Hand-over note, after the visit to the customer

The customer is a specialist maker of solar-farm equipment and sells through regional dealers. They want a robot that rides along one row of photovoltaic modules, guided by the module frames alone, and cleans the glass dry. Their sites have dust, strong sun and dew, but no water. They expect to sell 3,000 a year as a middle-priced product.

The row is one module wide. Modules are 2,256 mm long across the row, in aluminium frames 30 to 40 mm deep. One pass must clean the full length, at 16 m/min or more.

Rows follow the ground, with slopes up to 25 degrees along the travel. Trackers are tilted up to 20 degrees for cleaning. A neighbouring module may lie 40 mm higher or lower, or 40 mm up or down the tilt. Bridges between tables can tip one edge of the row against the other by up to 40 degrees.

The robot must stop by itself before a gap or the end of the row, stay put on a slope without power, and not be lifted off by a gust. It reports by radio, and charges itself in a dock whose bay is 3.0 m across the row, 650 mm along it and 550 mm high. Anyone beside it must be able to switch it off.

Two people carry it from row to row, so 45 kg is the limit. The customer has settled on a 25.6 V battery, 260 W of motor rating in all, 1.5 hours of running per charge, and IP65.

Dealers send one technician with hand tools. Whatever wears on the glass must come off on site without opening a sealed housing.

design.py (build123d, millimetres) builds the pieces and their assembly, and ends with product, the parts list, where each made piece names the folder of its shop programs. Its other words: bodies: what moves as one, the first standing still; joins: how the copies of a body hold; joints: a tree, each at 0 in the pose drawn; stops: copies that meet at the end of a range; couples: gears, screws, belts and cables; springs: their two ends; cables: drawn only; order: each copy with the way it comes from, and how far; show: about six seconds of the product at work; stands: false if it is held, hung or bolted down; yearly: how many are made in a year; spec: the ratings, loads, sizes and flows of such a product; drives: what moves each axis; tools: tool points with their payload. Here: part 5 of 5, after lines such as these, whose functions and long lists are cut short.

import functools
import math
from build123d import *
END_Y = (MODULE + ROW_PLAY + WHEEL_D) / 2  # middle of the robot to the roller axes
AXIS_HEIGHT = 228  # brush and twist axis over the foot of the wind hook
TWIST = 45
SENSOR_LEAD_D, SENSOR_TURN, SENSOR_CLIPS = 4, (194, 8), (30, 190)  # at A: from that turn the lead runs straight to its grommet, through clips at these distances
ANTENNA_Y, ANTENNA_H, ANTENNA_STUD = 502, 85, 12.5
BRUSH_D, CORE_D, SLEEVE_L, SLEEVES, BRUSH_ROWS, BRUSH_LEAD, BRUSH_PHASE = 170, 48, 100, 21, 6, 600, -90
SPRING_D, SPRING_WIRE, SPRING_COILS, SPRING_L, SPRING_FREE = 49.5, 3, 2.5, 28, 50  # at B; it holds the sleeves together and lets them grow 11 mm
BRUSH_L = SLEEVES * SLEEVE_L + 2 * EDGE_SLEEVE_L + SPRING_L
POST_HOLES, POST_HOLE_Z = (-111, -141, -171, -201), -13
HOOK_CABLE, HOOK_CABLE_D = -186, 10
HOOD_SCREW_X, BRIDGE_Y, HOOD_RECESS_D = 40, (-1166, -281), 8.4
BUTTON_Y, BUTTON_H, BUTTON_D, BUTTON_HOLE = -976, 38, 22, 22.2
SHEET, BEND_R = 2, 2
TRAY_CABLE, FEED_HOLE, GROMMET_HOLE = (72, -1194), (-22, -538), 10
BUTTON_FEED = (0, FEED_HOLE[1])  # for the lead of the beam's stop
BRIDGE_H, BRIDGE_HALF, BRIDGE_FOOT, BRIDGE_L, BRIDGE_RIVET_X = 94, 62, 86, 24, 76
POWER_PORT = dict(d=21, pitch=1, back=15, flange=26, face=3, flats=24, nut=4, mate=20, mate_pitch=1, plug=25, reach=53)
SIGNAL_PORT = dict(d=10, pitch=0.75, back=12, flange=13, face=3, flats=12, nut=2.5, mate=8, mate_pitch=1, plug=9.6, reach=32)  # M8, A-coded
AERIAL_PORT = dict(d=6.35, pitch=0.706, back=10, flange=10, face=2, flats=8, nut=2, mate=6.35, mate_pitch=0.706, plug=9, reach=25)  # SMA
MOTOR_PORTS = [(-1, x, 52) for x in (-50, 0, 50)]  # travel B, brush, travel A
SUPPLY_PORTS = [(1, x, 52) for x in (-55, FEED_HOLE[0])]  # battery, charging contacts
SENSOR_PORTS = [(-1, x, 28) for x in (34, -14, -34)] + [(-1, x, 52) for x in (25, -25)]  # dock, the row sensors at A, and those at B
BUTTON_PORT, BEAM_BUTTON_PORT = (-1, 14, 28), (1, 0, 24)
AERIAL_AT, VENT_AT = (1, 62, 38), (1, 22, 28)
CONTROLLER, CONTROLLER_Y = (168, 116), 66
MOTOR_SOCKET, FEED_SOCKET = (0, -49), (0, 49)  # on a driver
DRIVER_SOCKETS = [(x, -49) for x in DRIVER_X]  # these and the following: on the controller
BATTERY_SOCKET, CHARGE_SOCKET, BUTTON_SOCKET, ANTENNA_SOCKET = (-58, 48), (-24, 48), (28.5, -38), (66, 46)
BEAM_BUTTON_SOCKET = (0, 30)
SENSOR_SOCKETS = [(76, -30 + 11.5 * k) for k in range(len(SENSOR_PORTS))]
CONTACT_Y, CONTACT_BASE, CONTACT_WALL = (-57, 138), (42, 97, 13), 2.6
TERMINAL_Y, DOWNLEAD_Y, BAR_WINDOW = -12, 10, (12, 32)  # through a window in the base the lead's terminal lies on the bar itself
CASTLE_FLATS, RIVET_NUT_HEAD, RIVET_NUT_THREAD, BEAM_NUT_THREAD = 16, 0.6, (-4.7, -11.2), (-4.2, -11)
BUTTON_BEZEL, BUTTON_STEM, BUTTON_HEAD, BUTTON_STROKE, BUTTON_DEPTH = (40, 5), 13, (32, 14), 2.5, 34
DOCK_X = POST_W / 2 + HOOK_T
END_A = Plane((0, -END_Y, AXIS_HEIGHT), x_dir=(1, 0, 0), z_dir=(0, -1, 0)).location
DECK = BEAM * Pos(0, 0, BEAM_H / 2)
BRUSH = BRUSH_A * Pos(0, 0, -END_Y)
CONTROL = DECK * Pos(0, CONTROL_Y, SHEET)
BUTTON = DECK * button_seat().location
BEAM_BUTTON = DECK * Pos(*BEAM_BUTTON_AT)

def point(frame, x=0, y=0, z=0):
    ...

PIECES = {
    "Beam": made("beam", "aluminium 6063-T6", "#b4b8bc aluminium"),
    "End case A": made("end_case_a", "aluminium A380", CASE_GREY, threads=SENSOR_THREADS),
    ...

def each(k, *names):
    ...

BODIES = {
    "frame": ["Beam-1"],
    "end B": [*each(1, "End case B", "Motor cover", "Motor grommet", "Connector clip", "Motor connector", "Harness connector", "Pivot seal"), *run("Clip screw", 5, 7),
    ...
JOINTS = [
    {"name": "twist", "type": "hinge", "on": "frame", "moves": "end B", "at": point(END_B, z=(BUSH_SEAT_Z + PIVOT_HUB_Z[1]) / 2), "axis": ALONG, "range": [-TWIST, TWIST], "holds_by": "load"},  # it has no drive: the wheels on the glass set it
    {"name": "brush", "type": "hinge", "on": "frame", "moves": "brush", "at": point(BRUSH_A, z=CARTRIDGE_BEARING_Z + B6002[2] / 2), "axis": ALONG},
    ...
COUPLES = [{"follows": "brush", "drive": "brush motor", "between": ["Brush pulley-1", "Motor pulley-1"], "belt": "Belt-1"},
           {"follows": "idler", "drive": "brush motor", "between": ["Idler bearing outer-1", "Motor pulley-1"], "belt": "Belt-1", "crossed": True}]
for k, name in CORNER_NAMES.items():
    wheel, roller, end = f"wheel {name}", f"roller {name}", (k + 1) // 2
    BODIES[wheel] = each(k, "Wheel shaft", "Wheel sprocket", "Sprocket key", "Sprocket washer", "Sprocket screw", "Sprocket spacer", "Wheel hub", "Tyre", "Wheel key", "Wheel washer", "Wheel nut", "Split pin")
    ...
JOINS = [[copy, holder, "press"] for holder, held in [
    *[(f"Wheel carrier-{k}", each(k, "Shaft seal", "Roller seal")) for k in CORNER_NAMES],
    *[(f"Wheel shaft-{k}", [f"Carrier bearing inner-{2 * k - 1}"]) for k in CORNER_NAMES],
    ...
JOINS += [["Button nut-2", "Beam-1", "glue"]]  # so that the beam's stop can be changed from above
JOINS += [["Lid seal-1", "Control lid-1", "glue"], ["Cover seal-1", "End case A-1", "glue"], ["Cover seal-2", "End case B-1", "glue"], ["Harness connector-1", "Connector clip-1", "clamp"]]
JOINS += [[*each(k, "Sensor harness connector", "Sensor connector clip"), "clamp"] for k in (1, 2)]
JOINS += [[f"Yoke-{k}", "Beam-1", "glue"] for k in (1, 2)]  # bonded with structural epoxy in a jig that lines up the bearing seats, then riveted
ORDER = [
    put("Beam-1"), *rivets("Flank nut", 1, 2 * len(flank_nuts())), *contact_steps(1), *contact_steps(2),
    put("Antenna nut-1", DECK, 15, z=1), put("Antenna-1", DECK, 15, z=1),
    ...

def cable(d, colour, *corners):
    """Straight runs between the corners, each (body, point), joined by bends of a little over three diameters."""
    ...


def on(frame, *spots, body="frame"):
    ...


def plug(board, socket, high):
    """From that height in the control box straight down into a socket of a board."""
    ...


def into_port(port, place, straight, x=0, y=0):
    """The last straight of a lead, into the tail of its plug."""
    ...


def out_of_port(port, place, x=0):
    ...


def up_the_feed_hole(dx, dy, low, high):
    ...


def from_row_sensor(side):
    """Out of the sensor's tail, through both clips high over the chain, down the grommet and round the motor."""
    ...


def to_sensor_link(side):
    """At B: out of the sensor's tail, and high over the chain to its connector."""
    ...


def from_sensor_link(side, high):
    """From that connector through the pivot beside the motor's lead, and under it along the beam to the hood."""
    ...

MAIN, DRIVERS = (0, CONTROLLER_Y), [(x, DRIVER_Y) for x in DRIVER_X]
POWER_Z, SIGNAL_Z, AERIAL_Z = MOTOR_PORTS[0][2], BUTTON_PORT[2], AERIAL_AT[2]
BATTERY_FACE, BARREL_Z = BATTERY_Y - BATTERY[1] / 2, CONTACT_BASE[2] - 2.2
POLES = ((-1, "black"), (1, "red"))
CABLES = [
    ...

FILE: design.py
    cable(4, "grey", *on(END_A, (DOCK_X, HOOK_CABLE, POST_HOLE_Z), (11, HOOK_CABLE, POST_HOLE_Z), (12, -150, -20), (14, -128, -20), (14, -108, 1), (40, -86, 1), (40, 35, 1), (TRAY_CABLE[0], 75, -END_Y - TRAY_CABLE[1])),
          *on(DECK, (*TRAY_CABLE, SIGNAL_Z), (TRAY_CABLE[0], BRIDGE_Y[0] + BRIDGE_L, SIGNAL_Z)), *into_port(SIGNAL_PORT, SENSOR_PORTS[0], 110)),
    *[cable(SENSOR_LEAD_D, "grey", *from_row_sensor(side), *on(END_A, (place[1], 222, -145)), *into_port(SIGNAL_PORT, place, 45)) for side, place in zip((1, -1), SENSOR_PORTS[1:])],
    *[cable(SENSOR_LEAD_D, "grey", *to_sensor_link(side)) for side in (1, -1)],
    *[cable(SENSOR_LEAD_D, "grey", *from_sensor_link(side, POWER_Z), *into_port(SIGNAL_PORT, place, 100)) for side, place in zip((-1, 1), SENSOR_PORTS[3:])],
    cable(4, "black", *on(BUTTON, (0, 0, -BUTTON_DEPTH), (0, 0, -BUTTON_DEPTH - 16)), *on(DECK, (45, BUTTON_Y - 95, BUTTON_H + 2)), *into_port(SIGNAL_PORT, BUTTON_PORT, 125)),
    cable(3, "black", *on(BEAM_BUTTON, (0, 0, -BUTTON_DEPTH), (0, 0, -BUTTON_DEPTH - 10.5)), *on(DECK, (*BUTTON_FEED, -BUTTON_DEPTH - 10.5)), *into_port(SIGNAL_PORT, BEAM_BUTTON_PORT, 33)),
    cable(2.5, "black", *on(DECK, (0, ANTENNA_Y, RIVET_NUT_HEAD - ANTENNA_STUD), (0, ANTENNA_Y, -30), (FEED_HOLE[0], ANTENNA_Y - 150, -30)), *up_the_feed_hole(0, 1.9, -30, 32), *into_port(AERIAL_PORT, AERIAL_AT, 20)),
    *[cable(3, colour, *on(DECK, (0, y + TERMINAL_Y + 12, BARREL_Z), (0, y + DOWNLEAD_Y, BARREL_Z), (0, y + DOWNLEAD_Y, 2 * side - 37), (FEED_HOLE[0] + 1.5 * side, y - 100, 2 * side - 37)),
            *up_the_feed_hole(1.5 * side, -0.9, 2 * side - 37, POWER_Z + SHEET - 1.1), into_port(POWER_PORT, SUPPLY_PORTS[1], 0, 1.5 * side)[1]) for y, (side, colour) in zip(CONTACT_Y, POLES)],
    *[cable(5, colour, *on(DECK, *[(20, y, POWER_Z + 2.6 * side) for y in (BATTERY_FACE, BATTERY_FACE - 22)]), *into_port(POWER_PORT, SUPPLY_PORTS[0], 23, y=-2.6 * side)) for side, colour in POLES],
    # inside the control box
    *[cable(6, "black", *out_of_port(POWER_PORT, place), *plug(driver, MOTOR_SOCKET, POWER_Z + 0.6)) for place, driver in zip(MOTOR_PORTS, DRIVERS)],
    *[cable(5, "black", *plug(driver, FEED_SOCKET, POWER_Z)[::-1], *plug(MAIN, socket, POWER_Z)) for driver, socket in zip(DRIVERS, DRIVER_SOCKETS)],
    *[cable(3, "grey", *out_of_port(SIGNAL_PORT, place), *on(CONTROL, (place[1], CONTROLLER_Y + socket[1], place[2] + 3)), *plug(MAIN, socket, place[2] + 3)) for place, socket in zip(SENSOR_PORTS, SENSOR_SOCKETS)],
    cable(3, "black", *out_of_port(SIGNAL_PORT, BUTTON_PORT), *plug(MAIN, BUTTON_SOCKET, SIGNAL_Z + 3)),
    cable(3, "black", *out_of_port(SIGNAL_PORT, BEAM_BUTTON_PORT), *plug(MAIN, BEAM_BUTTON_SOCKET, BEAM_BUTTON_PORT[2] + 3)),
    cable(1.2, "black", *out_of_port(AERIAL_PORT, AERIAL_AT), *plug(MAIN, ANTENNA_SOCKET, AERIAL_Z)),
    *[cable(d, colour, *out_of_port(POWER_PORT, place, apart * side), *plug(MAIN, (socket[0] + apart * side, socket[1]), POWER_Z + 0.6))
      for d, apart, place, socket in ((5, 3.6, SUPPLY_PORTS[0], BATTERY_SOCKET), (3, -2, SUPPLY_PORTS[1], CHARGE_SOCKET)) for side, colour in POLES],
]

product = {
    "name": "Solar panel cleaning robot",
    "yearly": 3000,
    "pieces": PIECES,
    "bodies": BODIES,
    "joins": JOINS,
    "joints": JOINTS,
    "stops": [{"joint": "twist", "at": angle, "between": ["Yoke-2", "End case B-1"]} for angle in (-TWIST, TWIST)],
    "couples": COUPLES,
    "springs": [{"copy": "Brush spring-1", "from": ["brush", point(BRUSH, z=-BRUSH_L / 2)], "to": ["brush", point(BRUSH, z=SPRING_L - BRUSH_L / 2)]}],
    "drives": [{"joint": f"travel {end}", "by": each(e, "Travel motor", "Travel motor shaft"), "rated": 10, "peak": 20, "speed": 360, "brake": True} for e, end in ((1, "A"), (2, "B"))]
    + [{"joint": "brush motor", "by": each(1, "Brush motor", "Brush motor shaft"), "rated": 1.8, "peak": 3.6, "speed": 1710}],
    "tools": [{"on": "Brush tube-1", "at": [0, 0, AXIS_HEIGHT - BRUSH_D / 2], "payload_kg": 0}],
    "cables": CABLES,
    "order": ORDER,
    "stands": False,  # it hangs over a row of modules: the tyres run on the frames and the margins of the glass, the rollers along the frames' sides
    "show": [
        {"move": {"brush motor": -360}, "seconds": 0.5},
        {"move": {"brush motor": -2160, "travel A": 450, "travel B": 450}, "seconds": 1.3, "steady": True},
        {"move": {"brush motor": -3780, "travel A": 850, "travel B": 850, "twist": 25}, "seconds": 1.2, "steady": True},
        {"move": {"brush motor": -5760, "travel A": 1350, "travel B": 1350, "twist": -25}, "seconds": 1.5, "steady": True},
        {"move": {"brush motor": -7380, "travel A": 1750, "travel B": 1750, "twist": 0}, "seconds": 1.2, "steady": True},
        {"move": {"beam button": BUTTON_STROKE}, "seconds": 0.3},
        {"move": {"beam button": 0, "button": BUTTON_STROKE}, "seconds": 0.6},
    ],
    "spec": {"grams": 40000, "volts": 25.6, "watts": 260, "ip": 65, "run_hours": 1.5},
}
